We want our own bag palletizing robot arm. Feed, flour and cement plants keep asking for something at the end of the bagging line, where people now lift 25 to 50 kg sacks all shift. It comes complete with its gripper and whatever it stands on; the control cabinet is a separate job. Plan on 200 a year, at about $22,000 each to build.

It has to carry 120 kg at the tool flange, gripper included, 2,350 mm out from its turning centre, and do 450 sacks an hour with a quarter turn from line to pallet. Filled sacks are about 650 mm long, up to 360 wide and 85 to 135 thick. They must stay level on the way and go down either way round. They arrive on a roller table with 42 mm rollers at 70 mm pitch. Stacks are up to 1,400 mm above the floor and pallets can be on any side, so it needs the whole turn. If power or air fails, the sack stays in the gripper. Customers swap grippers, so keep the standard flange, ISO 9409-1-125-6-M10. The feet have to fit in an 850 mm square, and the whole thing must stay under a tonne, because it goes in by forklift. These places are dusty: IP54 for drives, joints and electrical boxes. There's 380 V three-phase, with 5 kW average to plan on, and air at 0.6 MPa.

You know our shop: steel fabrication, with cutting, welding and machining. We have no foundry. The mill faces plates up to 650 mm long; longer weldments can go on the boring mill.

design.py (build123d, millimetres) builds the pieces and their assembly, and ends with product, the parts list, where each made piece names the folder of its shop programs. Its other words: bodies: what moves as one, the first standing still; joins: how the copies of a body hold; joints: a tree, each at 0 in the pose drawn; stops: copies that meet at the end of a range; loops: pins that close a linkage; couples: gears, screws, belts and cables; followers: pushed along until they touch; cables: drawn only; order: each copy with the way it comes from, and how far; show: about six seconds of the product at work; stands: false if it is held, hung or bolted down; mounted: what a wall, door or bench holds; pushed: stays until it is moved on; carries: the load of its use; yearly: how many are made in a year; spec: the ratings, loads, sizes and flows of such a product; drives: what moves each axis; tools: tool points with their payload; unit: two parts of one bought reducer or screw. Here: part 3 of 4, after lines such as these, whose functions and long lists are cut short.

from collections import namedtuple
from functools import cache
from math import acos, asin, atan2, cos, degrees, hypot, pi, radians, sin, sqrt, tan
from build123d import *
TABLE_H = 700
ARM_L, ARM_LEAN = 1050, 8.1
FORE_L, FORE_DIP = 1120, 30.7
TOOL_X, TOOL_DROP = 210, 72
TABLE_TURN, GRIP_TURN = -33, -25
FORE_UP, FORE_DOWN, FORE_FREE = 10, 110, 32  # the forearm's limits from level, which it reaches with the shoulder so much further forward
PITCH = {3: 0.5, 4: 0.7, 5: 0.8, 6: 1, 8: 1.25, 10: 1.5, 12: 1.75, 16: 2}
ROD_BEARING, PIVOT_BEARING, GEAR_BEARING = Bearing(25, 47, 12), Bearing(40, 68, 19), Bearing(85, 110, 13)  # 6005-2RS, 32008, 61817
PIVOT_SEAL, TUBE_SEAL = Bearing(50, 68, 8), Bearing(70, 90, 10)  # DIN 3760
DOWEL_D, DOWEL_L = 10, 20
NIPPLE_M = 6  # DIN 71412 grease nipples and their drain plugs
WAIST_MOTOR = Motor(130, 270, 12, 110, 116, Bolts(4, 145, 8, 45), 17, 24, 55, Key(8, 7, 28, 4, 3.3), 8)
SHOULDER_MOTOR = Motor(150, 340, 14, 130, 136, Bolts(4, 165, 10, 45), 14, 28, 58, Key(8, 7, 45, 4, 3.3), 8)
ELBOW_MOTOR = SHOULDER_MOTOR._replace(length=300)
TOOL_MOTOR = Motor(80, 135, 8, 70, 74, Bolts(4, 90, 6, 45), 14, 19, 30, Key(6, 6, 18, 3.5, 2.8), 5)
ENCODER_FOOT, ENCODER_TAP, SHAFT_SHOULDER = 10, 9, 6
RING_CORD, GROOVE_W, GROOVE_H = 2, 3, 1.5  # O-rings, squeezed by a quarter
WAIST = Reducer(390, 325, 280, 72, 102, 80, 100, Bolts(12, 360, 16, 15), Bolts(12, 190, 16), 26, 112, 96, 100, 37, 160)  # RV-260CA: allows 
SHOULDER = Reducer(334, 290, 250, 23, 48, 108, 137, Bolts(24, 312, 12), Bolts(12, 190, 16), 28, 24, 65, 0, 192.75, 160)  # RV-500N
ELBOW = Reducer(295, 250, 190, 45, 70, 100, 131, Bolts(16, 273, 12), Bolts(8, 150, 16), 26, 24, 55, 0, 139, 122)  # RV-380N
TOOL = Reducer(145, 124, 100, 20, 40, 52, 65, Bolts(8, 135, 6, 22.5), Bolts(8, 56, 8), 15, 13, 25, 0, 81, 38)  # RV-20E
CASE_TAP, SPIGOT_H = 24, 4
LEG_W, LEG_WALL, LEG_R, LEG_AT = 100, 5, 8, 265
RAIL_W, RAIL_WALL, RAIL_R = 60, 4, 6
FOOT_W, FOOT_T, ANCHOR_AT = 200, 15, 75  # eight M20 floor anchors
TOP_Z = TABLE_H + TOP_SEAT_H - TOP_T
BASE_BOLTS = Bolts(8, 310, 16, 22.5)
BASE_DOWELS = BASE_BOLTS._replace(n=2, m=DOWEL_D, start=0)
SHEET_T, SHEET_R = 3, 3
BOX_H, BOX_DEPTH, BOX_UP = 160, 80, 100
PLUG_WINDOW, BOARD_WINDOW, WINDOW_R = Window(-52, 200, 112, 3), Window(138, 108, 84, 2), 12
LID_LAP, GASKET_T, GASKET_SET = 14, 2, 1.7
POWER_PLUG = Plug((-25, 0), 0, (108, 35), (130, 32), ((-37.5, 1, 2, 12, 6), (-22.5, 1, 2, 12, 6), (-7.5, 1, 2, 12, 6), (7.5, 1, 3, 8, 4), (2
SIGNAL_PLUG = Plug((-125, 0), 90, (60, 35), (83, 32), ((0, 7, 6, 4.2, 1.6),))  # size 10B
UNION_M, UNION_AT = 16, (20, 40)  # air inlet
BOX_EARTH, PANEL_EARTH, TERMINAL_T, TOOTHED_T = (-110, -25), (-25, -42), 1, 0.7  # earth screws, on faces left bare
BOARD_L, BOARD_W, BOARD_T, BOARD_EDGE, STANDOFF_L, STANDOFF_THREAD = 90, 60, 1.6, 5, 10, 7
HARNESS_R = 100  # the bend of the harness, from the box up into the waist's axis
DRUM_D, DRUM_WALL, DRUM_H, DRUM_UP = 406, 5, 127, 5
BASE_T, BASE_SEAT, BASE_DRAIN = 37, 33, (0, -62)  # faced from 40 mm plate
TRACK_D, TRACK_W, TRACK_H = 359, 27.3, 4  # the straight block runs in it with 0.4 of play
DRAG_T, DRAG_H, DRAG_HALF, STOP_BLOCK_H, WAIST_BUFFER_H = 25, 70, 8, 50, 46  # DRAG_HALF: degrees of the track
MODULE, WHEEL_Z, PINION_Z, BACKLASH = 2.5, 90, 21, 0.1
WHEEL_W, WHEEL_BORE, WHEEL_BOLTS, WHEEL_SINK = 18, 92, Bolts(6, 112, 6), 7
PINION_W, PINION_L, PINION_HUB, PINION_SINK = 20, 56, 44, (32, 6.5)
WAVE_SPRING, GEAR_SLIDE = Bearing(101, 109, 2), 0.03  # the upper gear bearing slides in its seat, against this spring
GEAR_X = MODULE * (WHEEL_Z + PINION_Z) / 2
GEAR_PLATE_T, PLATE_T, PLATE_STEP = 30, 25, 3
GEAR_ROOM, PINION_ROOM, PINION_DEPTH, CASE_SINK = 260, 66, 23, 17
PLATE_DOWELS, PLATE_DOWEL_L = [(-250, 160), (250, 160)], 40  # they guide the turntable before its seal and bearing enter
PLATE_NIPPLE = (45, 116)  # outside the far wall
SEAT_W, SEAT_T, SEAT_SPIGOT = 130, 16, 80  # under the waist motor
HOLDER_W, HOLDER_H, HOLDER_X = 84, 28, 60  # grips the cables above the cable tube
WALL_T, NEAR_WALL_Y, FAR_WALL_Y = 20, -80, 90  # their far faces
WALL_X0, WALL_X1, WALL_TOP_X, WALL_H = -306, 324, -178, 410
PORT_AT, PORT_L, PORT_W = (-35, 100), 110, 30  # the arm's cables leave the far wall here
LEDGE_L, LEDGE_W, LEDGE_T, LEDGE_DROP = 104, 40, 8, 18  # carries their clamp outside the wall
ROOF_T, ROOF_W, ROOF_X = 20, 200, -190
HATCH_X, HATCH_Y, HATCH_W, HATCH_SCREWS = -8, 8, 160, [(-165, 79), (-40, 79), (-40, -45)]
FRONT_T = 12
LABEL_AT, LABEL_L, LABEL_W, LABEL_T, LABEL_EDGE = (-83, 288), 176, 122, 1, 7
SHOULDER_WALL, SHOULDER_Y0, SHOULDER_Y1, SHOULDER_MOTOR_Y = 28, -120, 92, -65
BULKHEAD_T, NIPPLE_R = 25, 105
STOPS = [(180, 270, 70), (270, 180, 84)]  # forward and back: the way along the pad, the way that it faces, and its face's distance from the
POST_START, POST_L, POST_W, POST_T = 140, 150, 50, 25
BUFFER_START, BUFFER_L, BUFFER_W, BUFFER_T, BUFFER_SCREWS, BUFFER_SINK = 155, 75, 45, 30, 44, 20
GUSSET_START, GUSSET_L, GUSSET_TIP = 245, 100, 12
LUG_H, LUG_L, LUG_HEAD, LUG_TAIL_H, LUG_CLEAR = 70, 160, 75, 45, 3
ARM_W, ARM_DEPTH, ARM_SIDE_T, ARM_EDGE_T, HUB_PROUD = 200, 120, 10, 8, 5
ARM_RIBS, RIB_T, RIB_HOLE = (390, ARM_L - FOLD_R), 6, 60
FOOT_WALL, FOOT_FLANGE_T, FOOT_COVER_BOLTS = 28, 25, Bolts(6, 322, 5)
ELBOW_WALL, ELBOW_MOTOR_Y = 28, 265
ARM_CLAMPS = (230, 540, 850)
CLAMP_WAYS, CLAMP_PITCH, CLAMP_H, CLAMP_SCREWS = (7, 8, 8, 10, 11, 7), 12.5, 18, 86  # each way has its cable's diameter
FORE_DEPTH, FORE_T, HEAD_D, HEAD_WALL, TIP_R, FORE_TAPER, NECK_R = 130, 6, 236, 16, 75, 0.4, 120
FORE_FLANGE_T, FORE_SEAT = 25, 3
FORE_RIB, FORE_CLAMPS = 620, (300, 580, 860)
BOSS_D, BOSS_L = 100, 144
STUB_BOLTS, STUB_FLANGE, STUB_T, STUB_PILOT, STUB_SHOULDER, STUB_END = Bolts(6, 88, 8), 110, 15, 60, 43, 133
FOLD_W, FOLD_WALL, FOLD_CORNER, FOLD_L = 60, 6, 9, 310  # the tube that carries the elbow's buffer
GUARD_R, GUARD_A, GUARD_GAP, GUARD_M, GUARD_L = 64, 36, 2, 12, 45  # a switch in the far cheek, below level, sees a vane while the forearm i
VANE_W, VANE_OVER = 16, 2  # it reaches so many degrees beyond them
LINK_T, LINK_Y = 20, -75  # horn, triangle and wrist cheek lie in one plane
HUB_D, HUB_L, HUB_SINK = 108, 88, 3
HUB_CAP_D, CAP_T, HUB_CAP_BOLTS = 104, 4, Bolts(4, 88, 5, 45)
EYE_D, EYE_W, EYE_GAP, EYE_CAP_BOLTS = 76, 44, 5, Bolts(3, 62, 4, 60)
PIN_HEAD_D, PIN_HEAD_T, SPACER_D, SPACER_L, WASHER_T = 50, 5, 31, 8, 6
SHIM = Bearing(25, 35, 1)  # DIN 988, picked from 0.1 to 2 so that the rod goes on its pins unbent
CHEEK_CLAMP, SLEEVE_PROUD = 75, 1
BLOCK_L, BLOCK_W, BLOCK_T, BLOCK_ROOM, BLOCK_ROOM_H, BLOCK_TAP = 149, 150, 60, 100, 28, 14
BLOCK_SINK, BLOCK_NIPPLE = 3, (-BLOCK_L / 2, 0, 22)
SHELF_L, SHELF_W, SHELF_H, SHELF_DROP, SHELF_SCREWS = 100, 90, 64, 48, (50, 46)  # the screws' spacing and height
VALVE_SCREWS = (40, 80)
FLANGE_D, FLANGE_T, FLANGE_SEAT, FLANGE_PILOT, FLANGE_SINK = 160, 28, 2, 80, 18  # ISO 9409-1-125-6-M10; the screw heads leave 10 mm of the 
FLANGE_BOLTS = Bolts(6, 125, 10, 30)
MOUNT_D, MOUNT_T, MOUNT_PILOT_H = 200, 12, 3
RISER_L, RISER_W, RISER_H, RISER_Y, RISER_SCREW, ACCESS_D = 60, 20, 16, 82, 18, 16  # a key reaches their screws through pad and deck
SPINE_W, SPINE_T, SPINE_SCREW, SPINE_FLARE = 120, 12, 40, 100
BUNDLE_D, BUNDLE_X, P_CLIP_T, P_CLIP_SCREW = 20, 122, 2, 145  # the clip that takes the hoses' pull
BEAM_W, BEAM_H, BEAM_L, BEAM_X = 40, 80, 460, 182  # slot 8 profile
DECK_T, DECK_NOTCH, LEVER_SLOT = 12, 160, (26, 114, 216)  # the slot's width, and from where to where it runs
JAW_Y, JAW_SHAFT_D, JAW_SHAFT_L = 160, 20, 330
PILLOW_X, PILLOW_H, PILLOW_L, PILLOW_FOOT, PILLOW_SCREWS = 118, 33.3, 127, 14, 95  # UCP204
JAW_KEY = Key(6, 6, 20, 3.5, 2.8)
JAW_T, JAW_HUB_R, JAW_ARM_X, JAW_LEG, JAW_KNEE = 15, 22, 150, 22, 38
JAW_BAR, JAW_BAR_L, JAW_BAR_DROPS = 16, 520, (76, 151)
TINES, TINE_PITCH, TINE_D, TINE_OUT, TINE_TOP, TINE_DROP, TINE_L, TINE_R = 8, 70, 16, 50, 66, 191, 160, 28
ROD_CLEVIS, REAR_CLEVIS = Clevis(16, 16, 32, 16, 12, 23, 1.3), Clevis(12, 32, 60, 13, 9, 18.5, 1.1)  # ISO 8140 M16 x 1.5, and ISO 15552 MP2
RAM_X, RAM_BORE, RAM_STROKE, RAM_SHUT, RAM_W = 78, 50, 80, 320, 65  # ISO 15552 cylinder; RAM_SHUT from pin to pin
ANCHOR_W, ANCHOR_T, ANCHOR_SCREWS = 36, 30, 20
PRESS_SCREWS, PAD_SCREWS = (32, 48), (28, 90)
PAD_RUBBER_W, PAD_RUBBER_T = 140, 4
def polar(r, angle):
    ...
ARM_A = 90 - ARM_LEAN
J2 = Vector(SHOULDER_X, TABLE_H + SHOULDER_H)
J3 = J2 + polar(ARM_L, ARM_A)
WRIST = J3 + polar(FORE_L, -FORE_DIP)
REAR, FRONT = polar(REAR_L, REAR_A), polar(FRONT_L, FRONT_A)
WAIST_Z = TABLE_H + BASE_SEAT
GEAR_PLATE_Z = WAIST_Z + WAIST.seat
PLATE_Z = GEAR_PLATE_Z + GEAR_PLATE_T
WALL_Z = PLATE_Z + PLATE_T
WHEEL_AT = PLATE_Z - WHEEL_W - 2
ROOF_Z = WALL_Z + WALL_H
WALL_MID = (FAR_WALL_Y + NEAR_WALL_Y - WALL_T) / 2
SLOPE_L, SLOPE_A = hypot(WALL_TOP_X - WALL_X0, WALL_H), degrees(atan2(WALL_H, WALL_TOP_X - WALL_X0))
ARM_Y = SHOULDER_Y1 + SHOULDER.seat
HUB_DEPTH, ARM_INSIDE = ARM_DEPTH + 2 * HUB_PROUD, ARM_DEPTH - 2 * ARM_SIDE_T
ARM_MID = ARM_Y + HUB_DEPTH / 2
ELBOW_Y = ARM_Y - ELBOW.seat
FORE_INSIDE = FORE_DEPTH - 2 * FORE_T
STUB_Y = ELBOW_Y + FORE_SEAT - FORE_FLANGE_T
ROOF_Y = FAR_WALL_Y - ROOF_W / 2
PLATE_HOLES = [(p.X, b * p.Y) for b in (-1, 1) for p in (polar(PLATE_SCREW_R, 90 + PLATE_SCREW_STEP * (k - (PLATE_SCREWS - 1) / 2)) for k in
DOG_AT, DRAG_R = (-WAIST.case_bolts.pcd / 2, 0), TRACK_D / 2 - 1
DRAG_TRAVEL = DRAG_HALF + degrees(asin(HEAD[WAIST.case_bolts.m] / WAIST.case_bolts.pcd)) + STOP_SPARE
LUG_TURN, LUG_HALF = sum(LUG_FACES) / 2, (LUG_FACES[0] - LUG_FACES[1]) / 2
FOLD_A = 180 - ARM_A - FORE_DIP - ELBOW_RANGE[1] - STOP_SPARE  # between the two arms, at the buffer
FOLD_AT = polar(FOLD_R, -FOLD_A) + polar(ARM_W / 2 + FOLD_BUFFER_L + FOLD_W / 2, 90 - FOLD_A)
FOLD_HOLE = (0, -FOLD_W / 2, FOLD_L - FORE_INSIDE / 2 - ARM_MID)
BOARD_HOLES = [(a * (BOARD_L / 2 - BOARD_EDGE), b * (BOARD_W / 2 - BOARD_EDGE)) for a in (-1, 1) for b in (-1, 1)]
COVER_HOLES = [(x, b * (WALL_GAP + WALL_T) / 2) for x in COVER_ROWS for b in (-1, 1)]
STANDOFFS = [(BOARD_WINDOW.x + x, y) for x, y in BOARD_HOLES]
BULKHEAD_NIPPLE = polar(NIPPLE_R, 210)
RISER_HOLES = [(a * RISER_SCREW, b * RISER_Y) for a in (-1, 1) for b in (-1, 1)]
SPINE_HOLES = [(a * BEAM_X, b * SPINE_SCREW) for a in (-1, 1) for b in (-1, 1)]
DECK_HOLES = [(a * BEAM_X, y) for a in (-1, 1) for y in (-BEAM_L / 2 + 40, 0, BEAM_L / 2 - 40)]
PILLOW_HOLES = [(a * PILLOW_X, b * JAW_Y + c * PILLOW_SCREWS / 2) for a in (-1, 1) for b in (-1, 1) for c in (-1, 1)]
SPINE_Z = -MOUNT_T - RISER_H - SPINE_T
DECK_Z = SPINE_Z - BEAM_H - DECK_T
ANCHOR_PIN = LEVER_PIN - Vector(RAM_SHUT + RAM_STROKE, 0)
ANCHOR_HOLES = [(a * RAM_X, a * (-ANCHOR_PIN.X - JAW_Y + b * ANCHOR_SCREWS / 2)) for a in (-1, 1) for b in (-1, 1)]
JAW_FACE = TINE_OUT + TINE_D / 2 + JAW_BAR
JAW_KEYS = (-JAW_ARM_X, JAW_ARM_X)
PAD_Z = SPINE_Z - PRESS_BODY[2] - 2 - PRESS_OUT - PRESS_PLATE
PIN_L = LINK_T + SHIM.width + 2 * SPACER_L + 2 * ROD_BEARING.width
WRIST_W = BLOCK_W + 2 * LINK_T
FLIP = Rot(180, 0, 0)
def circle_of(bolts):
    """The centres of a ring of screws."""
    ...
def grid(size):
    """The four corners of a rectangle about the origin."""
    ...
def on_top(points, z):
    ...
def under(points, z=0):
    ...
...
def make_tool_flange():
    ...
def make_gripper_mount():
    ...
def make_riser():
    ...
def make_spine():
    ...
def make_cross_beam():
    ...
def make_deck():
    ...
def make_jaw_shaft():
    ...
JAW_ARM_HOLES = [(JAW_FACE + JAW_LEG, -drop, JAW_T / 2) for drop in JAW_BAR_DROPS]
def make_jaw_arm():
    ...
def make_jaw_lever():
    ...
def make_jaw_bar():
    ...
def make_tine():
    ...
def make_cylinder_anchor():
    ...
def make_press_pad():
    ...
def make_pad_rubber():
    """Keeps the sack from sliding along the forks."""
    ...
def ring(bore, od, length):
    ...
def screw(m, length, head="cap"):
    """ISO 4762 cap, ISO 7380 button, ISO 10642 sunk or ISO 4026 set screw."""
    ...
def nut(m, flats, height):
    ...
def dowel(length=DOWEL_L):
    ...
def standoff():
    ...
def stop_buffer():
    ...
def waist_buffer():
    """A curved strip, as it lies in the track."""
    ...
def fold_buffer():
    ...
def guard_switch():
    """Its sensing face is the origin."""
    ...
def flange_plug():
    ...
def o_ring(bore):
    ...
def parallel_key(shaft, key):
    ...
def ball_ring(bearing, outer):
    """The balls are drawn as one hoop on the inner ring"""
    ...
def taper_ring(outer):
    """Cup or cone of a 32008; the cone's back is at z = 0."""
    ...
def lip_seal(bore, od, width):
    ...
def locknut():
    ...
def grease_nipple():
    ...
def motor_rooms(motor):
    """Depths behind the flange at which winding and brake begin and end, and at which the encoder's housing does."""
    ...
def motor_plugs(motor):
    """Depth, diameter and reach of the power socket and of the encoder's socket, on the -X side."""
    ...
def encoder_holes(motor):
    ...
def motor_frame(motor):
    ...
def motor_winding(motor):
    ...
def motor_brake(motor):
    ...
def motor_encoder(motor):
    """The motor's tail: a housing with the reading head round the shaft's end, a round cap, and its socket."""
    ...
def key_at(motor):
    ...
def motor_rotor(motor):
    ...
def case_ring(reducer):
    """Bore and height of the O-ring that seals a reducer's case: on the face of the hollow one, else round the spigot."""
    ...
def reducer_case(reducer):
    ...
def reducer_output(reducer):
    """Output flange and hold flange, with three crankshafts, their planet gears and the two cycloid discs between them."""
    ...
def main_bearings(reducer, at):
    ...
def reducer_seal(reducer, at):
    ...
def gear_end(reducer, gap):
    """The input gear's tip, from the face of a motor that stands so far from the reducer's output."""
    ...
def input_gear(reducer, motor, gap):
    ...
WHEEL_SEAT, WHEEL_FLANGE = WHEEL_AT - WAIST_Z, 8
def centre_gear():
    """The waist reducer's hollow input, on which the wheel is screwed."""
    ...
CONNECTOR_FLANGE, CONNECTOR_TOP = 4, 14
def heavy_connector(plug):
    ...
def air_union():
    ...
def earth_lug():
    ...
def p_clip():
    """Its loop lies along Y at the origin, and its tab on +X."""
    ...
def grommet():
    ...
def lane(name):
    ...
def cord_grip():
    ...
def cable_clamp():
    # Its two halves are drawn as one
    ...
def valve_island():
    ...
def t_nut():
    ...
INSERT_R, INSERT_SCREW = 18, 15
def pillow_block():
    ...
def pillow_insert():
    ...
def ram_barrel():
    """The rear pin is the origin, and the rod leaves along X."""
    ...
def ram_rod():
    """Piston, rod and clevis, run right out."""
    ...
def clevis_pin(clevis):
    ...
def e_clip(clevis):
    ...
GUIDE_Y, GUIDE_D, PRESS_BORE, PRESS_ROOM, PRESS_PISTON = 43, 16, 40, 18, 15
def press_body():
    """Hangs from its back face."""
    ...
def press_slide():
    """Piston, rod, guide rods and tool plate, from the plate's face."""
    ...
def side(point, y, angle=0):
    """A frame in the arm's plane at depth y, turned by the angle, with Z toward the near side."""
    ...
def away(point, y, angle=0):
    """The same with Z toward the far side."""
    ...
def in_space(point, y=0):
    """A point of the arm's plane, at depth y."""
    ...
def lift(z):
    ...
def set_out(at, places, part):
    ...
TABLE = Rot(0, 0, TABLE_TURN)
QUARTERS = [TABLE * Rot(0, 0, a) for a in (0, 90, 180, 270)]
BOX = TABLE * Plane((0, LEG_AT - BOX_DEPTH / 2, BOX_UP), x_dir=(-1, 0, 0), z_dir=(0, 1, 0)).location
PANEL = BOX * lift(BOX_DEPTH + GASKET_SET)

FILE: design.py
PLUGS = [PANEL * Pos(*plug.at, SHEET_T) * Rot(0, 0, plug.turn) * FLIP for plug in (POWER_PLUG, SIGNAL_PLUG)]
PLUG_SCREWS = [at * Pos(p) for at, plug in zip(PLUGS, (POWER_PLUG, SIGNAL_PLUG)) for p in grid(plug.holes)]
UNION = PANEL * Pos(*UNION_AT, SHEET_T) * FLIP
EARTHS = [BOX * Pos(*BOX_EARTH, SHEET_T), PANEL * Pos(*PANEL_EARTH) * Rot(0, 180, 0)]
BOARD = BOX * Pos(BOARD_WINDOW.x, 0, SHEET_T + STANDOFF_L)
BASE, TRACK = TABLE * lift(TABLE_H), lift(TABLE_H + BASE_T - TRACK_H)
WAIST_CASE, WAIST_OUT = lift(WAIST_Z), TABLE * lift(WAIST_Z)
WAIST_SERVO = Pos(-GEAR_X, 0, WALL_Z + SEAT_T) * Rot(0, 180, 0)
PINION = WAIST_SERVO * lift(SHAFT_SHOULDER + PINION_L) * FLIP
PINION_WASHER = PINION * lift(PINION_SINK[1]) * FLIP
GEAR_BEARINGS = [lift(WAIST_Z + WAIST.case - GEAR_BEARING.width), lift(PLATE_Z)]
NEAR_WALL, FAR_WALL = side(Vector(0, WALL_Z), NEAR_WALL_Y), side(Vector(0, WALL_Z), FAR_WALL_Y)
COVER = NEAR_WALL * Pos(WALL_X0, 0, NEAR_WALL_Y - WALL_MID) * Rot(0, 0, SLOPE_A) * Rot(-90, 0, 0)
HATCH = Pos(0, HATCH_Y, ROOF_Z + ROOF_T + SHEET_T) * FLIP
LEDGE = Pos(PORT_AT[0], FAR_WALL_Y + LEDGE_W / 2, WALL_Z + PORT_AT[1] - LEDGE_DROP) * Rot(0, 0, -90)
STOP_LINES = [(J2 - polar(offset + BUFFER_T, faces), polar(1, along), in_space(polar(1, faces))) for along, faces, offset in STOPS]
POSTS = [Plane(in_space(foot + along * POST_START, FAR_WALL_Y + POST_W / 2), x_dir=in_space(along), z_dir=faces).location for foot, along, faces in STOP_LINES]
GUSSETS = [Plane(in_space(foot + along * (GUSSET_START + POST_T / 2), FAR_WALL_Y), x_dir=(0, 1, 0), z_dir=Vector(0, 1, 0).cross(faces)).location * lift(-POST_T / 2) for foot, along, faces in STOP_LINES]
SHOULDER_CASE, SHOULDER_OUT = side(J2, ARM_Y), side(J2, ARM_Y, ARM_A)
SHOULDER_SERVO, SHOULDER_WEB = away(J2, SHOULDER_MOTOR_Y), side(J2, SHOULDER_MOTOR_Y + BULKHEAD_T)
ARM, FOOT = side(J2, ARM_MID, ARM_A), away(J2, ARM_Y, ARM_A)
ELBOW_CASE, ELBOW_OUT = away(J3, ELBOW_Y, ARM_A), away(J3, ELBOW_Y, -FORE_DIP)
ELBOW_SERVO, ELBOW_WEB = side(J3, ELBOW_MOTOR_Y, -ARM_LEAN), away(J3, ELBOW_MOTOR_Y - BULKHEAD_T, -ARM_LEAN)
FORE, STUB = side(J3, 0, -FORE_DIP), side(J3, STUB_Y, -FORE_DIP)
FOLD = FORE * Pos(FOLD_AT.X, FOLD_AT.Y, FORE_INSIDE / 2 - FOLD_L) * Rot(0, 0, -FOLD_A)
FOLD_BUFFER = FOLD * facing(FOLD_HOLE, (0, -1, 0))
GUARD = away(WRIST, FORE_DEPTH / 2 + FORE_T + GUARD_GAP) * Pos(GUARD_AT)
HUB, TRIANGLE = side(J3, LINK_Y + HUB_L), side(J3, LINK_Y)
PINS = [away(J2 + REAR, LINK_Y - LINK_T, ARM_A), away(J3 + REAR, LINK_Y - LINK_T, ARM_A + 180), side(J3 + FRONT, LINK_Y, -FORE_DIP), side(WRIST + FRONT, LINK_Y, 180 - FORE_DIP)]
EYES = [pin * lift(LINK_T + SHIM.width + EYE_GAP) for pin in PINS]
PIN_BEARINGS = [pin * lift(LINK_T + SHIM.width + SPACER_L + k * (SPACER_L + ROD_BEARING.width)) for pin in PINS for k in (0, 1)]
WRIST_SIDES = [away(WRIST, 0), side(WRIST, 0)]
PIVOT_BEARINGS = [HUB * lift(PIVOT_SEAL.width), HUB * lift(HUB_L - HUB_SINK) * FLIP, *[at * lift(PIVOT_SEAL.width - BOSS_L / 2) for at in WRIST_SIDES]]
TOOL_CASE = Pos(WRIST.X + TOOL_X, 0, WRIST.Y - TOOL_DROP)
TOOL_OUT = TOOL_CASE * Rot(0, 0, GRIP_TURN)
SHOULDER_GAP, ELBOW_GAP, TOOL_GAP = ARM_Y - SHOULDER_MOTOR_Y, ELBOW_MOTOR_Y - ELBOW_Y, TOOL.seat + BLOCK_T
TOOL_SERVO = TOOL_CASE * lift(TOOL_GAP) * Rot(0, 0, 90) * Rot(0, 180, 0)
SERVOS = {"Waist": (WAIST_SERVO, WAIST_MOTOR), "Shoulder": (SHOULDER_SERVO, SHOULDER_MOTOR), "Elbow": (ELBOW_SERVO, ELBOW_MOTOR), "Tool": (TOOL_SERVO, TOOL_MOTOR)}
SHELF = TOOL_CASE * Pos(BLOCK_L / 2, 0, TOOL_DROP - SHELF_DROP)
VALVE = SHELF * lift(SHEET_T)
GRIP = TOOL_OUT * lift(FLANGE_SEAT - FLANGE_T)
JAWS = [GRIP * Rot(0, 0, a) * Plane((0, -JAW_Y, DECK_Z - PILLOW_H), x_dir=(0, -1, 0), z_dir=(-1, 0, 0)).location for a in (0, 180)]
RAMS = [jaw * Pos(ANCHOR_PIN.X, ANCHOR_PIN.Y, -RAM_X) for jaw in JAWS]
REAR_PINS, ROD_PINS = ([ram * Pos(x, 0) * FLIP for ram in RAMS] for x in (0, RAM_SHUT + RAM_STROKE))
PILLOWS = [jaw * Rot(0, a, 0) * lift(PILLOW_X) * Rot(0, 180, 0) for jaw in JAWS for a in (0, 180)]
JAW_HUBS = [jaw * lift(z) for jaw in JAWS for z in JAW_KEYS]
CLAMPS = [ARM * Pos(x, ARM_W / 2) * Rot(-90, 0, 0) for x in ARM_CLAMPS] + [FORE * Pos(x, 0, -FORE_DEPTH / 2) * FLIP for x in FORE_CLAMPS] + [away(WRIST, WRIST_W / 2) * Pos(CHEEK_CLAMP, 0), LEDGE]
ACROSS = Rot(0, 90, 0) * Rot(0, 0, 90)
NIPPLES = [Pos(*PLATE_NIPPLE, WALL_Z), *[web * Pos(BULKHEAD_NIPPLE) * lift(BULKHEAD_T) for web in (SHOULDER_WEB, ELBOW_WEB)], TOOL_CASE * lift(TOOL.seat) * facing(BLOCK_NIPPLE, (-1, 0, 0))]
DRAINS = [BASE * Pos(BASE_DRAIN) * FLIP, SHOULDER_OUT * lift(SPIGOT_H - FOOT_FLANGE_T) * FLIP, STUB * lift(STUB_END)]
P_CLIP = GRIP * Pos(BUNDLE_X, 0, SPINE_Z + SPINE_T)

if __name__ == "__main__":
    leg, rail, foot, arm_side, arm_rib = make_table_leg(), make_table_rail(), make_table_foot(), make_arm_side(), make_arm_rib()
    post, gusset, eye, eye_cap, pin, spacer, washer = make_stop_post(), make_stop_gusset(), make_rod_eye(), make_eye_cap(), make_rod_pin(), make_pin_spacer(), make_pin_washer()
    riser, beam, shaft, jaw_arm, lever, bar, tine, anchor = make_riser(), make_cross_beam(), make_jaw_shaft(), make_jaw_arm(), make_jaw_lever(), make_jaw_bar(), make_tine(), make_cylinder_anchor()
    assembly = Compound(children=[
        *set_out(Pos(), [q * Pos(LEG_AT, LEG_AT) for q in QUARTERS], foot),  # Table foot
        *[q * Pos(LEG_AT, LEG_AT, FOOT_T) * leg for q in QUARTERS],  # Table leg
        *[q * Pos(0, LEG_AT + LEG_W / 2 - LEG_R - RAIL_W / 2, TOP_Z - RAIL_W / 2) * Rot(0, 90, 0) * rail for q in QUARTERS],  # Table rail
        TABLE * lift(TOP_Z) * make_table_top(),  # Table top-1
        BOX * lift(BOX_DEPTH) * BOX_FRONT.location * make_junction_box(),  # Junction box-1
        BOX * make_box_back(),  # Box back-1
        *set_out(BOX, on_top(STANDOFFS, SHEET_T), standoff()),  # Standoff
        BOARD * make_encoder_board(),  # Encoder board-1
        *set_out(BOARD, on_top(BOARD_HOLES, BOARD_T), screw(3, 6)),  # Board screw
        BOX * lift(BOX_DEPTH) * make_bracket_gasket(),  # Bracket gasket-1
        BOX * lift(BOX_DEPTH) * make_lid_gasket(),  # Lid gasket-1
        PANEL * make_connector_bracket(),  # Connector bracket-1
        PANEL * make_box_lid(),  # Box lid-1
        *set_out(PANEL, on_top(LID_HOLES, SHEET_T), screw(5, 12)),  # Bracket screw
        PLUGS[0] * heavy_connector(POWER_PLUG),  # Power connector-1
        PLUGS[1] * heavy_connector(SIGNAL_PLUG),  # Signal connector-1
        *[at * lift(-CONNECTOR_FLANGE) * FLIP * screw(4, 12) for at in PLUG_SCREWS],  # Connector screw
        *[at * lift(SHEET_T) * nut(4, 7, 3.2) for at in PLUG_SCREWS],  # Connector nut
        UNION * air_union(),  # Air inlet-1
        UNION * lift(SHEET_T) * nut(UNION_M, 24, 8),  # Air inlet nut-1
        *[at * earth_lug() for at in EARTHS],  # Earth lug
        *[at * lift(TERMINAL_T) * ring(6.4, 11, TOOTHED_T) for at in EARTHS],  # Toothed washer
        *[at * lift(TERMINAL_T + TOOTHED_T) * screw(6, 12) for at in EARTHS],  # Earth screw
        *[at * lift(-SHEET_T) * FLIP * nut(6, 10, 5.2) for at in EARTHS],  # Earth nut
        BASE * make_base_plate(),  # Base plate-1

        lift(TABLE_H + DRUM_UP) * make_base_drum(),  # Base drum-1
        *set_out(TABLE, under(circle_of(BASE_BOLTS), TOP_Z), screw(16, 45)),  # Base screw
        *set_out(BASE, on_top(circle_of(BASE_DOWELS), -DOWEL_L / 2), dowel()),  # Dowel
        TRACK * Rot(0, 0, 90) * Pos(0, DRAG_R, STOP_BLOCK_H / 2) * make_stop_block(),  # Stop block-1
        TRACK * Rot(0, 0, -90) * Pos(0, DRAG_R, DRAG_H / 2) * make_drag_block(),  # Drag block-1
        *[TRACK * Rot(0, 0, DRAG_HALF + a) * waist_buffer() for a in (DRAG_TRAVEL, 180)],  # Waist buffer
        BASE * make_cable_tube(),  # Cable tube-1
        WAIST_OUT * lift(-GROOVE_H / 2) * o_ring(WAIST.ring),  # Base O-ring-1
        *[at * screw(NIPPLE_M, 8) for at in DRAINS],  # Drain plug
        *[at * grease_nipple() for at in NIPPLES],  # Grease nipple

        WAIST_OUT * reducer_output(WAIST),  # Waist reducer output-1
        WAIST_CASE * reducer_case(WAIST),  # Waist reducer case-1
        *main_bearings(WAIST, WAIST_CASE),  # Waist main bearing
        reducer_seal(WAIST, WAIST_CASE),  # Waist lip seal-1
        WAIST_CASE * lift(case_ring(WAIST)[1]) * o_ring(case_ring(WAIST)[0]),  # Waist O-ring-1
        *set_out(BASE, under(circle_of(WAIST.out_bolts)), screw(16, 55)),  # Waist output screw
        WAIST_CASE * Pos(*DOG_AT, WAIST.flange) * FLIP * screw(16, 25),  # Stop dog-1
        WAIST_CASE * centre_gear(),  # Waist centre gear-1
        *[at * ball_ring(GEAR_BEARING, False) for at in GEAR_BEARINGS],  # Gear bearing inner ring
        *[at * ball_ring(GEAR_BEARING, True) for at in GEAR_BEARINGS],  # Gear bearing outer ring
        GEAR_BEARINGS[1] * lift(GEAR_BEARING.width) * ring(*WAVE_SPRING),  # Wave spring-1
        lift(WHEEL_AT) * make_waist_wheel(),  # Waist wheel-1
        *set_out(lift(WHEEL_AT), on_top(circle_of(WHEEL_BOLTS), WHEEL_W - WHEEL_SINK), screw(6, 20)),  # Wheel screw
        lift(GEAR_PLATE_Z) * make_gear_plate(),  # Gear plate-1
        *set_out(lift(PLATE_Z), on_top(circle_of(WAIST.case_bolts), -CASE_SINK), screw(16, 35)),  # Waist case screw
        *set_out(lift(WALL_Z), on_top(PLATE_DOWELS, -PLATE_DOWEL_L), dowel(PLATE_DOWEL_L)),  # Turntable dowel
        lift(PLATE_Z) * make_turntable_plate(),  # Turntable plate-1
        *set_out(lift(PLATE_Z), on_top(PLATE_HOLES, PLATE_T), screw(12, 50)),  # Turntable screw
        lift(WALL_Z) * FLIP * lip_seal(*TUBE_SEAL),  # Tube seal-1
        lift(WALL_Z + HOLDER_H) * FLIP * make_cable_holder(),  # Cable holder-1
        lift(WALL_Z + HOLDER_H) * FLIP * cord_grip(),  # Cord grip grommet-1
        BOX * Rot(0, 0, 180 + TABLE_TURN) * cord_grip(),  # Cord grip grommet-2
        Pos(-GEAR_X, 0, WALL_Z) * make_motor_seat(),  # Motor seat-1
        WAIST_SERVO * motor_frame(WAIST_MOTOR),  # Waist motor frame-1
        WAIST_SERVO * motor_winding(WAIST_MOTOR),  # Waist motor stator-1
        WAIST_SERVO * motor_brake(WAIST_MOTOR),  # Waist motor brake-1
        WAIST_SERVO * motor_encoder(WAIST_MOTOR),  # Waist motor encoder-1
        WAIST_SERVO * motor_rotor(WAIST_MOTOR),  # Waist motor rotor-1
        PINION * make_waist_pinion(),  # Waist pinion-1
        WAIST_SERVO * lift(key_at(WAIST_MOTOR)) * parallel_key(WAIST_MOTOR.shaft, WAIST_MOTOR.key),  # Waist motor key-1
        *[WAIST_SERVO * lift(z) * o_ring(WAIST_MOTOR.ring) for z in (GROOVE_H / 2, SEAT_T - GROOVE_H / 2)],  # Waist motor O-ring
        *set_out(WAIST_SERVO, under(circle_of(WAIST_MOTOR.bolts), -WAIST_MOTOR.flange), screw(8, WAIST_MOTOR.flange + SEAT_T + WAIST_MOTOR.tap)),  # Waist motor screw
        *[at * place * screw(4, 16) for at, motor in SERVOS.values() for place in under(encoder_holes(motor), -motor_rooms(motor)[4] - ENCODER_FOOT)],  # Encoder screw

        NEAR_WALL * make_near_wall(),  # Near wall-1
        FAR_WALL * make_far_wall(),  # Far wall-1
        side(Vector(ROOF_X, ROOF_Z + ROOF_T / 2), ROOF_Y) * make_roof(),  # Roof-1
        HATCH * make_roof_hatch(),  # Roof hatch-1
        *set_out(HATCH, under(HATCH_HOLES), screw(6, 12, "button")),  # Hatch screw
        side(Vector(WALL_X1 - FRONT_T / 2, WALL_Z), WALL_MID, 90) * make_front_plate(),  # Front plate-1
        side(Vector(0, ROOF_Z + ROOF_T), LINK_Y) * make_horn(),  # Horn-1
        away(J2, SHOULDER_Y0) * make_shoulder_tube(),  # Shoulder tube-1
        SHOULDER_WEB * make_shoulder_bulkhead(),  # Shoulder bulkhead-1
        NEAR_WALL * Pos(*LABEL_AT, WALL_T) * make_data_plate(),  # Data plate-1
        *set_out(NEAR_WALL, on_top(LABEL_SCREWS, WALL_T + LABEL_T), screw(3, 6, "button")),  # Data plate screw
        FAR_WALL * Pos(PORT_AT) * grommet(),  # Grommet-1
        LEDGE * make_clamp_ledge(),  # Clamp ledge-1
        COVER * make_back_cover(),  # Back cover-1
        *set_out(COVER, on_top(COVER_HOLES, SHEET_T), screw(6, 12, "button")),  # Cover screw
        *[at * turn * post for at, turn in zip(POSTS, (Pos(), FLIP * lift(POST_T)))],  # Stop post
        *[at * gusset for at in GUSSETS],  # Stop gusset
        *[at * stop_buffer() for at in POSTS],  # Stop buffer
        *[at * place * screw(6, 25) for at in POSTS for place in on_top(BUFFER_HOLES, BUFFER_T - BUFFER_SINK)],  # Buffer screw

        SHOULDER_CASE * reducer_case(SHOULDER),  # Shoulder reducer case-1
        SHOULDER_OUT * reducer_output(SHOULDER),  # Shoulder reducer output-1
        *main_bearings(SHOULDER, SHOULDER_CASE),  # Shoulder main bearing
        reducer_seal(SHOULDER, SHOULDER_CASE),  # Shoulder lip seal-1
        SHOULDER_CASE * lift(case_ring(SHOULDER)[1]) * o_ring(case_ring(SHOULDER)[0]),  # Shoulder O-ring-1
        SHOULDER_OUT * lift(-GROOVE_H / 2) * o_ring(SHOULDER.ring),  # Foot O-ring-1
        *set_out(SHOULDER_CASE, under(circle_of(SHOULDER.case_bolts), SHOULDER.flange), screw(12, 45)),  # Shoulder case screw
        *set_out(SHOULDER_OUT, under(circle_of(SHOULDER.out_bolts), SPIGOT_H - FOOT_FLANGE_T), screw(16, 45)),  # Shoulder output screw
        SHOULDER_SERVO * motor_frame(SHOULDER_MOTOR),  # Shoulder motor frame-1
        SHOULDER_SERVO * motor_winding(SHOULDER_MOTOR),  # Shoulder motor stator-1
        SHOULDER_SERVO * motor_brake(SHOULDER_MOTOR),  # Shoulder motor brake-1
        SHOULDER_SERVO * motor_encoder(SHOULDER_MOTOR),  # Shoulder motor encoder-1
        SHOULDER_SERVO * motor_rotor(SHOULDER_MOTOR),  # Shoulder motor rotor-1
        SHOULDER_SERVO * input_gear(SHOULDER, SHOULDER_MOTOR, SHOULDER_GAP),  # Shoulder input gear-1
        SHOULDER_SERVO * lift(gear_end(SHOULDER, SHOULDER_GAP)) * screw(8, 50),  # Shoulder gear screw-1
        *[at * lift(key_at(SHOULDER_MOTOR)) * parallel_key(SHOULDER_MOTOR.shaft, SHOULDER_MOTOR.key) for at in (SHOULDER_SERVO, ELBOW_SERVO)],  # Motor key
        *[at * lift(GROOVE_H / 2) * o_ring(SHOULDER_MOTOR.ring) for at in (SHOULDER_SERVO, ELBOW_SERVO)],  # Motor O-ring
        *[at * place * screw(10, 25) for at in (SHOULDER_SERVO, ELBOW_SERVO) for place in under(circle_of(SHOULDER_MOTOR.bolts), -SHOULDER_MOTOR.flange)],  # Motor screw

        FOOT * make_foot_tube(),  # Foot tube-1
        SHOULDER_OUT * lift(SPIGOT_H - FOOT_FLANGE_T) * make_foot_flange(),  # Foot flange-1
        FOOT * lift(HUB_DEPTH) * make_foot_cover(),  # Foot cover-1
        *set_out(FOOT, on_top(circle_of(FOOT_COVER_BOLTS), HUB_DEPTH + SHEET_T), screw(5, 10, "button")),  # Foot cover screw
        away(J2, FAR_WALL_Y + LUG_CLEAR + LUG_L / 2, ARM_A + LUG_TURN + 90) * Pos(0, LUG_MID) * make_stop_lug(),  # Stop lug-1
        *[at * lift(ARM_INSIDE / 2) * arm_side for at in (ARM * FLIP, ARM)],  # Arm side
        ARM * Pos(0, EDGE_AT) * make_arm_back(),  # Arm back-1
        ARM * FLIP * Pos(0, EDGE_AT) * make_arm_front(),  # Arm front-1
        *[ARM * Pos(x, 0) * ACROSS * arm_rib for x in ARM_RIBS],  # Arm rib
        side(J3, ARM_Y + HUB_DEPTH, ARM_A) * make_elbow_tube(),  # Elbow tube-1
        ELBOW_WEB * make_elbow_bulkhead(),  # Elbow bulkhead-1
        *[at * cable_clamp() for at in CLAMPS],  # Cable clamp
        *[at * place * screw(5, 25) for at in CLAMPS for place in on_top(CLAMP_HOLES, CLAMP_H)],  # Clamp screw

        ELBOW_CASE * reducer_case(ELBOW),  # Elbow reducer case-1
        ELBOW_OUT * reducer_output(ELBOW),  # Elbow reducer output-1
        *main_bearings(ELBOW, ELBOW_CASE),  # Elbow main bearing
        reducer_seal(ELBOW, ELBOW_CASE),  # Elbow lip seal-1
        ELBOW_CASE * lift(case_ring(ELBOW)[1]) * o_ring(case_ring(ELBOW)[0]),  # Elbow O-ring-1
        ELBOW_OUT * lift(-GROOVE_H / 2) * o_ring(ELBOW.ring),  # Head O-ring-1
        *set_out(ELBOW_CASE, under(circle_of(ELBOW.case_bolts), ELBOW.flange), screw(12, 45)),  # Elbow case screw
        *set_out(ELBOW_OUT, under(circle_of(ELBOW.out_bolts), FORE_SEAT - FORE_FLANGE_T), screw(16, 45)),  # Elbow output screw
        ELBOW_SERVO * motor_frame(ELBOW_MOTOR),  # Elbow motor frame-1
        ELBOW_SERVO * motor_winding(ELBOW_MOTOR),  # Elbow motor stator-1
        ELBOW_SERVO * motor_brake(ELBOW_MOTOR),  # Elbow motor brake-1
        ELBOW_SERVO * motor_encoder(ELBOW_MOTOR),  # Elbow motor encoder-1
        ELBOW_SERVO * motor_rotor(ELBOW_MOTOR),  # Elbow motor rotor-1
        ELBOW_SERVO * input_gear(ELBOW, ELBOW_MOTOR, ELBOW_GAP),  # Elbow input gear-1
        ELBOW_SERVO * lift(gear_end(ELBOW, ELBOW_GAP)) * screw(8, 45),  # Elbow gear screw-1

        FORE * lift(-FORE_DEPTH / 2) * make_forearm_far_side(),  # Forearm far side-1
        FORE * lift(FORE_INSIDE / 2) * make_forearm_side(),  # Forearm side-1
        FORE * lift(-FORE_INSIDE / 2) * make_forearm_rim(),  # Forearm rim-1
        FORE * Pos(FORE_RIB, 0) * ACROSS * make_forearm_rib(),  # Forearm rib-1
        FOLD * make_fold_stop(),  # Fold stop-1
        FOLD_BUFFER * fold_buffer(),  # Fold buffer-1
        FOLD_BUFFER * lift(-FOLD_WALL) * FLIP * nut(12, 18, 10.8),  # Fold buffer nut-1
        FORE * Pos(FORE_L, 0, -FORE_DEPTH / 2 - FORE_T) * Rot(0, 0, -GUARD_A - FORE_UP - VANE_OVER) * make_guard_vane(),  # Guard vane-1
        FORE * lift(-FORE_INSIDE / 2) * make_head_tube(),  # Head tube-1
        STUB * FLIP * make_head_flange(),  # Head flange-1
        side(WRIST, BOSS_L / 2) * make_wrist_boss(),  # Wrist boss-1
        STUB * make_triangle_stub(),  # Triangle stub-1
        *set_out(STUB, on_top(circle_of(STUB_BOLTS), STUB_T), screw(8, 30)),  # Stub screw
        *[at * taper_ring(False) for at in PIVOT_BEARINGS],  # Pivot bearing cone
        *[at * taper_ring(True) for at in PIVOT_BEARINGS],  # Pivot bearing cup
        *[at * lip_seal(*PIVOT_SEAL) for at in (HUB, *[at * lift(-BOSS_L / 2) for at in WRIST_SIDES])],  # Pivot seal
        *[at * locknut() for at in (STUB * lift(STUB_NUT), away(WRIST, WRIST_W / 2 + SLEEVE_PROUD))],  # Locknut

        TRIANGLE * make_triangle(),  # Triangle-1
        HUB * make_triangle_hub(),  # Triangle hub-1
        TRIANGLE * lift(LINK_T) * make_hub_cap(),  # Hub cap-1
        *set_out(TRIANGLE, on_top(circle_of(HUB_CAP_BOLTS), LINK_T + CAP_T), screw(5, 12, "sunk")),  # Hub cap screw
        EYES[0] * lift(EYE_W / 2) * make_rear_rod(),  # Rear rod-1
        EYES[2] * lift(EYE_W / 2) * FLIP * make_upper_rod(),  # Upper rod-1
        *[at * eye for at in EYES],  # Rod eye
        *[at * lift(EYE_W) * eye_cap for at in EYES],  # Eye cap
        *[at * place * screw(4, 12, "sunk") for at in EYES for place in on_top(circle_of(EYE_CAP_BOLTS), EYE_W + CAP_T)],  # Eye cap screw
        *[at * pin for at in PINS],  # Rod pin
        *[at * lift(LINK_T) * ring(*SHIM) for at in PINS],  # Pin shim
        *[at * lift(-SPACER_L) * spacer for at in PIN_BEARINGS],  # Pin spacer
        *[at * ball_ring(ROD_BEARING, False) for at in PIN_BEARINGS],  # Rod bearing inner ring
        *[at * ball_ring(ROD_BEARING, True) for at in PIN_BEARINGS],  # Rod bearing outer ring
        *[at * lift(PIN_L) * washer for at in PINS],  # Pin washer
        *[at * lift(PIN_L + WASHER_T) * screw(8, 20, "sunk") for at in PINS],  # Pin screw
        PINION_WASHER * washer,  # Pin washer-5
        PINION_WASHER * lift(WASHER_T) * screw(8, 20, "sunk"),  # Pin screw-5

        side(WRIST, LINK_Y) * make_lever_cheek(),  # Lever cheek-1
        away(WRIST, BLOCK_W / 2) * make_far_cheek(),  # Far cheek-1
        GUARD * guard_switch(),  # Guard switch-1
        away(WRIST, WRIST_W / 2) * Pos(GUARD_AT) * nut(GUARD_M, 18, 6),  # Guard nut-1
        TOOL_CASE * lift(TOOL.seat) * make_wrist_block(),  # Wrist block-1
        away(WRIST, -WRIST_W / 2) * make_wrist_shaft(),  # Wrist shaft-1
        away(WRIST, -BLOCK_W / 2) * make_wrist_collar(),  # Wrist collar-1
        side(WRIST, WRIST_W / 2 + SLEEVE_PROUD) * make_wrist_sleeve(),  # Wrist sleeve-1
        TOOL_CASE * reducer_case(TOOL),  # Tool reducer case-1
        TOOL_OUT * reducer_output(TOOL),  # Tool reducer output-1
        *main_bearings(TOOL, TOOL_CASE),  # Tool main bearing
        reducer_seal(TOOL, TOOL_CASE),  # Tool lip seal-1
        TOOL_CASE * lift(case_ring(TOOL)[1]) * o_ring(case_ring(TOOL)[0]),  # Tool O-ring-1
        TOOL_OUT * lift(-GROOVE_H / 2) * o_ring(TOOL.ring),  # Flange O-ring-1
        *set_out(TOOL_CASE, under(circle_of(TOOL.case_bolts), TOOL.flange), screw(6, 30)),  # Tool case screw
        TOOL_SERVO * motor_frame(TOOL_MOTOR),  # Tool motor frame-1
        TOOL_SERVO * motor_winding(TOOL_MOTOR),  # Tool motor stator-1
        TOOL_SERVO * motor_brake(TOOL_MOTOR),  # Tool motor brake-1
        TOOL_SERVO * motor_encoder(TOOL_MOTOR),  # Tool motor encoder-1
        TOOL_SERVO * motor_rotor(TOOL_MOTOR),  # Tool motor rotor-1
        TOOL_SERVO * lift(key_at(TOOL_MOTOR)) * parallel_key(TOOL_MOTOR.shaft, TOOL_MOTOR.key),  # Tool motor key-1
        TOOL_SERVO * lift(GROOVE_H / 2) * o_ring(TOOL_MOTOR.ring),  # Tool motor O-ring-1
        TOOL_SERVO * input_gear(TOOL, TOOL_MOTOR, TOOL_GAP),  # Tool input gear-1
        TOOL_SERVO * lift(gear_end(TOOL, TOOL_GAP)) * screw(5, 30),  # Tool gear screw-1
        *set_out(TOOL_SERVO, under(circle_of(TOOL_MOTOR.bolts), -TOOL_MOTOR.flange), screw(6, 20)),  # Tool motor screw
        SHELF * make_valve_shelf(),  # Valve shelf-1
        *[SHELF * facing((SHEET_T, y, SHELF_SCREWS[1]), (1, 0, 0)) * screw(6, 12) for _, y, _ in SHELF_HOLES],  # Shelf screw
        VALVE * valve_island(),  # Valve island-1
        *set_out(SHELF, under([(x, 0) for x in VALVE_SCREWS]), screw(5, 12)),  # Valve screw
        GRIP * make_tool_flange(),  # Tool flange-1
        GRIP * lift(FLANGE_SINK) * FLIP * flange_plug(),  # Flange plug-1
        *set_out(GRIP, under(circle_of(TOOL.out_bolts), FLANGE_SINK), screw(8, 20)),  # Tool output screw

        GRIP * Pos(*FLANGE_DOWEL, -DOWEL_L / 2) * dowel(),  # Dowel-3
        GRIP * make_gripper_mount(),  # Gripper mount-1
        *set_out(GRIP, under(circle_of(FLANGE_BOLTS), -MOUNT_T), screw(10, 30)),  # Mount screw
        *[GRIP * Pos(0, b * RISER_Y, SPINE_Z + SPINE_T) * Rot(0, 0, 90) * riser for b in (-1, 1)],  # Riser
        GRIP * lift(SPINE_Z) * make_spine(),  # Spine-1
        *set_out(GRIP, under(RISER_HOLES, SPINE_Z), screw(8, 40, "button")),  # Riser screw
        *[GRIP * Pos(a * BEAM_X, 0, SPINE_Z - BEAM_H / 2) * Rot(90, 0, 0) * beam for a in (-1, 1)],  # Cross beam
        *set_out(GRIP, under(SPINE_HOLES, SPINE_Z) + on_top(DECK_HOLES, DECK_Z + DECK_T), t_nut()),  # T-nut
        *set_out(GRIP, on_top(SPINE_HOLES, SPINE_Z + SPINE_T), screw(8, 20)),  # Spine screw
        *set_out(GRIP, on_top(grid(PRESS_SCREWS), SPINE_Z + SPINE_T), screw(8, 25)),  # Press screw
        P_CLIP * p_clip(),  # Hose clip-1
        GRIP * Pos(P_CLIP_SCREW, 0, SPINE_Z + SPINE_T + P_CLIP_T) * screw(6, 12),  # Hose clip screw-1
        GRIP * lift(DECK_Z) * make_deck(),  # Deck-1
        *[at * pillow_block() for at in PILLOWS],  # Pillow block
        *[at * pillow_insert() for at in PILLOWS],  # Pillow block insert
        *set_out(GRIP, under(DECK_HOLES, DECK_Z), screw(8, 20)),  # Deck screw
        *set_out(GRIP, under(PILLOW_HOLES, DECK_Z - PILLOW_FOOT), screw(10, 25)),  # Pillow screw
        *[jaw * shaft for jaw in JAWS],  # Jaw shaft
        *[at * parallel_key(JAW_SHAFT_D, JAW_KEY) for at in JAW_HUBS],  # Jaw key
        *[jaw * lift(a * JAW_ARM_X - JAW_T / 2) * jaw_arm for jaw in JAWS for a in (-1, 1)],  # Jaw arm
        *[jaw * lift(-RAM_X - JAW_T / 2) * lever for jaw in JAWS],  # Jaw lever
        *[at * facing((-JAW_SHAFT_D / 2 - 10, 0, 0), (-1, 0, 0)) * screw(6, 10, "set") for at in JAW_HUBS],  # Set screw
        *[at * facing((0, -JAW_SHAFT_D / 2 - 10, INSERT_SCREW), (0, -1, 0)) * screw(6, 10, "set") for at in PILLOWS],  # Set screw
        *[jaw * Pos(JAW_FACE - JAW_BAR / 2, -drop) * bar for jaw in JAWS for drop in JAW_BAR_DROPS],  # Jaw bar
        *[jaw * Pos(TINE_OUT, 0, (k - (TINES - 1) / 2) * TINE_PITCH) * tine for jaw in JAWS for k in range(TINES)],  # Tine
        *[jaw * facing((x, y, a * JAW_ARM_X), (1, 0, 0)) * screw(8, 35) for jaw in JAWS for a in (-1, 1) for x, y, _ in JAW_ARM_HOLES],  # Jaw screw
        *[ram * lift(-ANCHOR_T / 2) * anchor for ram in RAMS],  # Cylinder anchor
        *set_out(GRIP, under(ANCHOR_HOLES, DECK_Z), screw(8, 25)),  # Anchor screw
        *[ram * ram_barrel() for ram in RAMS],  # Jaw cylinder
        *[ram * ram_rod() for ram in RAMS],  # Jaw piston
        *[at * clevis_pin(ROD_CLEVIS) for at in ROD_PINS],  # Clevis pin
        *[at * clevis_pin(REAR_CLEVIS) for at in REAR_PINS],  # Anchor pin
        *[at * lift(ROD_CLEVIS.width / 2 + 0.1) * Rot(0, 0, 90) * e_clip(ROD_CLEVIS) for at in ROD_PINS],  # Clevis clip
        *[at * lift(REAR_CLEVIS.width / 2 + 0.1) * Rot(0, 0, 90) * e_clip(REAR_CLEVIS) for at in REAR_PINS],  # E-clip
        GRIP * lift(SPINE_Z) * press_body(),  # Press cylinder-1
        GRIP * lift(PAD_Z) * press_slide(),  # Press slide-1
        GRIP * lift(PAD_Z - SHEET_T) * Rot(0, 0, 90) * make_press_pad(),  # Press pad-1
        GRIP * lift(PAD_Z - SHEET_T - PAD_RUBBER_T) * make_pad_rubber(),  # Pad rubber-1
        *set_out(GRIP, under(grid(PAD_SCREWS), PAD_Z - SHEET_T), screw(6, 12, "button")),  # Pad screw
    ])


# ---- The product
def every(name, count, first=1):
    return [f"{name}-{k}" for k in range(first, first + count)]


def one(*names):
    return [f"{name}-1" for name in names]


def spot(at, *point):
    return [round(v, 2) for v in (at * Pos(*point or (0, 0, 0))).position]


def way(at, *vector):
    return [round(v, 5) for v in ((at * Pos(*vector)).position - at.position).normalized()]


def threads(points, m, z0, z1, pitch=None, male=False):
    return [{"male": male, "d": m, "pitch": pitch or PITCH[m], "from": [x, y, z0], "to": [x, y, z1]} for x, y in points]


def made(material, finish, *names):
    return {name: {"folder": name.lower().replace(" ", "_"), "material": material, "finish": finish} for name in names}


def bought(what, finish, material, grams, **more):
    return {"bought": what, "finish": finish, "material": material, "grams": grams, **more}

def servo(joint, what, grams):
    motor = SERVOS[joint][1]
    tail = -motor_rooms(motor)[4]
    return {
        f"{joint} motor frame": bought(what, "#26262b paint", "aluminium", 0.22 * grams, threads=threads(encoder_holes(motor), 4, tail, tail + ENCODER_TAP)),
        f"{joint} motor stator": bought(what, "copper", "steel", 0.42 * grams),
        f"{joint} motor rotor": bought(what, "steel", "steel", 0.2 * grams, threads=threads([(0, 0)], motor.end_m, motor.shaft_l, motor.shaft_l - 3 * motor.end_m - 1)),
        f"{joint} motor brake": bought(what, "zinc steel", "steel", 0.12 * grams),
        f"{joint} motor encoder": bought(f"multi-turn absolute encoder, 17 bit, 5 V 0.15 A, with housing and socket for a {motor.frame} mm motor", "#26262b paint", "aluminium", 0.04 * grams),
    }


def cycloidal(joint, what, reducer, grams):
    case = {"threads": threads([*circle_of(reducer.case_bolts), DOG_AT], reducer.case_bolts.m, reducer.seat, reducer.flange)} if reducer.hollow else {}
    case_share, output_share = (0.31, 0.54) if reducer.hollow else (0.27, 0.6)
    return {
        f"{joint} reducer case": bought(what, YELLOW, "steel", case_share * grams, **case),
        f"{joint} reducer output": bought(what, "steel", "steel", output_share * grams, threads=threads(circle_of(reducer.out_bolts), reducer.out_bolts.m, 0, reducer.out_depth)),
        f"{joint} main bearing": bought(what, "chrome", "steel", 0.045 * grams),
        f"{joint} lip seal": bought(what, "black rubber", "rubber NBR", 0.003 * grams),
        f"{joint} O-ring": {"bought": f"ORING {case_ring(reducer)[0]:g}x{RING_CORD}", "material": "rubber NBR"},
        **({f"{joint} centre gear": bought(what, "steel", "steel", 0.04 * grams, threads=threads(circle_of(WHEEL_BOLTS), WHEEL_BOLTS.m, WHEEL_SEAT, WHEEL_SEAT - WHEEL_FLANGE))} if reducer.hollow else {f"{joint} input gear": bought(what, "steel", "steel", min(500, 0.014 * grams))}),
    }


def motor_parts(joint):
    return one(*(f"{joint} motor {part}" for part in ("frame", "stator", "brake")))


def encoder_screws(joint):
    return every("Encoder screw", 2, 2 * list(SERVOS).index(joint) + 1)


def servo_parts(joint):
    return [*motor_parts(joint), f"{joint} motor encoder-1", *encoder_screws(joint)]


def case_parts(joint):
    return [*one(f"{joint} reducer case", f"{joint} lip seal"), *every(f"{joint} main bearing", 2)]


def pin_parts(k):
    return [f"Rod pin-{k}", f"Pin washer-{k}", f"Pin screw-{k}", f"Pin shim-{k}", *every("Pin spacer", 2, 2 * k - 1), *every("Rod bearing inner ring", 2, 2 * k - 1)]


def eye_parts(k):
    return [f"Rod eye-{k}", f"Eye cap-{k}", *every("Eye cap screw", 3, 3 * k - 2), *every("Rod bearing outer ring", 2, 2 * k - 1)]


def jaw_parts(k):
    return [f"Jaw shaft-{k}", f"Jaw lever-{k}", *every("Jaw arm", 2, 2 * k - 1), *every("Jaw bar", 2, 2 * k - 1), *every("Tine", TINES, TINES * (k - 1) + 1), *every("Jaw key", 2, 2 * k - 1),
            *every("Set screw", 2, 2 * k - 1), *every("Set screw", 2, 2 * k + 3), *every("Pillow block insert", 2, 2 * k - 1), *every("Jaw screw", 4, 4 * k - 3)]


def joined(how, first, *others):
    return [[other, first, how] for other in others]


def hinge(name, on, moves, at, axis, **more):
    return {"name": name, "type": "hinge", "on": on, "moves": moves, "at": at, "axis": axis, **more}


def put(names, direction, travel):
    return {"put": [names] if isinstance(names, str) else names, "from": direction, "travel": travel}


def group(name, first, *steps):
    return {"group": name, "steps": [{"put": [first] if isinstance(first, str) else first}, *steps]}


def pair(name, k):
    return [f"{name} inner ring-{k}", f"{name} outer ring-{k}"]


def taper(k):
    return [f"Pivot bearing cone-{k}", f"Pivot bearing cup-{k}"]


ABOVE, BELOW, NEAR, FAR, AHEAD, BEHIND = [0, 0, 1], [0, 0, -1], [0, -1, 0], [0, 1, 0], [1, 0, 0], [-1, 0, 0]


def drive_group(joint, key, *steps):
    """A motor gets its encoder and its key on the bench."""
    at = SERVOS[joint][0]
    back = way(at, 0, 0, -1)
    return group(f"{joint} drive", [*motor_parts(joint), f"{joint} motor rotor-1"], put(f"{joint} motor encoder-1", back, 40), put(encoder_screws(joint), back, 70), put(key, way(at, 1, 0, 0), 150), *steps)


def fit_drive(joint, key, screws, shaft_way, seal):
    """The input gear goes on the motor, and both go into the reducer."""
    back = [-v for v in shaft_way]
    return [
        drive_group(joint, key, put(f"{joint} input gear-1", shaft_way, 80), put(f"{joint} gear screw-1", shaft_way, 90)),
        put(seal, back, 400), put(f"@{joint} drive", back, 500), put(screws, back, 500),
    ]


def fit_reducer(joint, direction):
    return [group(f"{joint} reducer", [*case_parts(joint), f"{joint} reducer output-1"], put(f"{joint} O-ring-1", [-v for v in direction], 100)), put(f"@{joint} reducer", direction, 400)]


def fit_rod(name, first, rod_way):
    """A rod with its bearings goes on two pins."""
    ends, back = (first, first + 1), [-v for v in rod_way]
    steps = [put(f"Rod eye-{first}", rod_way, 60), put(f"Rod eye-{first + 1}", rod_way, 60)]
    for k in ends:
        steps += [put(pair("Rod bearing", 2 * k - 1), back, 40), put(f"Pin spacer-{2 * k}", rod_way, 50), put(pair("Rod bearing", 2 * k), rod_way, 50)]
    return [
        group(name, f"{name}-1", *steps), put([f"Rod pin-{k}" for k in ends], back, 80), put([f"Pin shim-{k}" for k in ends], rod_way, 60), put([f"Pin spacer-{2 * k - 1}" for k in ends], rod_way, 60), put(f"@{name}", rod_way, 80),
        *[put([f"{part}-{k}" for k in ends], rod_way, 50) for part in ("Pin washer", "Pin screw", "Eye cap")], put(every("Eye cap screw", 6, 3 * first - 2), rod_way, 40),
    ]


def fit_jaw(k):
    jaw = JAWS[k - 1]
    out, left, right = way(jaw, 1, 0, 0), way(jaw, 0, 0, 1), way(jaw, 0, 0, -1)
    inward, bars, arms = [-v for v in out], every("Jaw bar", 2, 2 * k - 1), every("Jaw arm", 2, 2 * k - 1)
    return [
        group(f"fork {k}", every("Tine", TINES, TINES * (k - 1) + 1), put(bars, out, 50)),
        group(f"jaw {k}", f"Jaw shaft-{k}", put(f"Jaw lever-{k}", right, 140),
              put([f"Pillow block-{2 * k - 1}", f"Pillow block insert-{2 * k - 1}"], left, 80), put([f"Pillow block-{2 * k}", f"Pillow block insert-{2 * k}"], right, 80), put(every("Set screw", 2, 2 * k + 3), BELOW, 40),
              put(every("Jaw key", 2, 2 * k - 1), out, 120), put(arms[0], right, 60), put(arms[1], left, 60), put(every("Set screw", 2, 2 * k - 1), inward, 80)),
    ]


def fit_ram(k):
    return [put([f"Jaw cylinder-{k}", f"Jaw piston-{k}"], ABOVE, 80), put([f"Clevis pin-{k}", f"Anchor pin-{k}"], way(RAMS[k - 1], 0, 0, 1), 75), put([f"Clevis clip-{k}", f"E-clip-{k}"], ABOVE, 60)]


YELLOW, BLACK, RED = "#f7b01e paint", "#1e1e22 paint", "#a8323f paint"
S235, S355, C45 = "mild steel S235", "structural steel S355", "steel C45"
WAIST_RATIO = WAIST.ratio * WHEEL_Z / PINION_Z
RAM_FORCE, PRESS_FORCE = (round(0.6 * pi * bore**2 / 4) for bore in (RAM_BORE, PRESS_BORE))  # at 0.6 MPa
# Screws that carry the arm are of class 12.9. All go in with medium threadlocker, which also seals those whose threads open to the grease; the plugs and the nipples, with thread sealant.
SCREWS = {
    "ISO4762 M3x6": ["Board screw"], "ISO4762 M4x12": ["Connector screw"], "ISO4762 M4x16": ["Encoder screw"], "ISO4762 M5x12": ["Valve screw", "Bracket screw"], "ISO4762 M5x25": ["Clamp screw"], "ISO4762 M5x30": ["Tool gear screw"],
    "ISO4762 M6x8": ["Drain plug"], "ISO4762 M6x12": ["Shelf screw", "Earth screw", "Hose clip screw"], "ISO4762 M6x20": ["Wheel screw", "Tool motor screw"], "ISO4762 M6x25": ["Buffer screw"], "ISO4762 M6x30": ["Tool case screw"],
    "ISO4762 M8x20": ["Tool output screw", "Spine screw", "Deck screw"], "ISO4762 M8x25": ["Press screw", "Anchor screw"], "ISO4762 M8x30": ["Stub screw"], "ISO4762 M8x35": ["Jaw screw"],
    "ISO7380 M8x40": ["Riser screw"], "ISO4762 M8x45": ["Elbow gear screw", "Waist motor screw"], "ISO4762 M8x50": ["Shoulder gear screw"], "ISO4762 M10x25": ["Motor screw", "Pillow screw"], "ISO4762 M10x30": ["Mount screw"],
    "ISO4762 M12x45": ["Shoulder case screw", "Elbow case screw"], "ISO4762 M12x50": ["Turntable screw"], "ISO4032 M4": ["Connector nut"], "ISO4032 M6": ["Earth nut"], "ISO4032 M12": ["Fold buffer nut"], "ISO4035 M12x1": ["Guard nut"], "ISO4035 M16x1": ["Air inlet nut"],
    "ISO4762 M16x25": ["Stop dog"], "ISO4762 M16x35": ["Waist case screw"], "ISO4762 M16x45": ["Base screw", "Shoulder output screw", "Elbow output screw"], "ISO4762 M16x55": ["Waist output screw"],
    "ISO7380 M3x6": ["Data plate screw"], "ISO7380 M5x10": ["Foot cover screw"], "ISO7380 M6x12": ["Cover screw", "Hatch screw", "Pad screw"],
    "ISO10642 M4x12": ["Eye cap screw"], "ISO10642 M5x12": ["Hub cap screw"], "ISO10642 M8x20": ["Pin screw"], "ISO4026 M6x10": ["Set screw"],
    "ISO2338 10x20": ["Dowel"], "ISO2338 10x40": ["Turntable dowel"], "DIN6799 9": ["E-clip"], "DIN6799 12": ["Clevis clip"],
}
EARTH_JOINT = ("Earth lug", "Toothed washer", "Earth screw")
JAW_CYLINDER, PRESS_CYLINDER = "pneumatic cylinder ISO 15552 50 x 80 with MP2 rear clevis, ISO 8140 rod clevis, two reed switches and a spring-applied 1200 N end lock that holds the rod run out, 0.6 MPa", "guided pneumatic cylinder 40 x 80, 0.6 MPa"
OUTWARD, INWARD = way(BOX, 0, 0, 1), way(BOX, 0, 0, -1)


def via(body, at, point, direction):
    return [body, spot(at, *point), way(at, *direction)]


def cable(d, finish, *points):
    return {"d": d, "finish": finish, "through": list(points)}


WORLD, UPWARD, DOWNWARD = Pos(), (0, 0, 1), (0, 0, -1)
BOARD_PLUGS = {"signal": (0, -12), "shoulder": (-23, -2), "waist": (-23, -16), "elbow": (23, -2), "tool": (23, -16)}  # on the encoder board
BOARD_PLUG_H = 9
PLUG_BACK = BOX_DEPTH + GASKET_SET + SHEET_T - CONNECTOR_TOP


def in_box(point, direction):
    return via("base", BOX, point, direction)


def table_lane(name):
    return lane(name).rotate(Axis.Z, -TABLE_TURN)


def harness(name):
    """From the cord grip in the junction box, round one bend and up the waist's axis to the cord grip on the turntable: a free metre, which half a turn twists by 180 degrees a metre."""
    x, y, _ = table_lane(name)
    return [
        *[via("base", TABLE, (x, out, BOX_UP + y), (0, -1, 0)) for out in (LEG_AT - BOX_DEPTH / 2, HARNESS_R)],
        via("base", TABLE, (x, y, BOX_UP + HARNESS_R), UPWARD), via("turntable", lift(WALL_Z + HOLDER_H), lane(name), UPWARD),
    ]


def from_power_plug(joint):
    x, y, _ = table_lane(f"{joint} power")
    return [in_box((-x, 0.55 * y, PLUG_BACK), DOWNWARD), *harness(f"{joint} power")]


def from_signal_plug(hand):
    x, y = SIGNAL_PLUG.at
    return [in_box((x, y + 14 * hand, PLUG_BACK), DOWNWARD), in_box((x + 40, 56 * hand, 32), (1, 0.2 * hand, 0))]


def at_board(name, hand=1):
    return via("base", BOARD, (*BOARD_PLUGS[name], BOARD_PLUG_H), (0, 0, hand))


def from_board(joint, *points):
    return [at_board(joint), *[in_box(*point) for point in points], *harness(f"{joint} encoder")]


def into_motor(body, at, motor, k):
    depth, _, reach = motor_plugs(motor)[k]
    return via(body, at, (-reach, 0, -depth), (1, 0, 0))
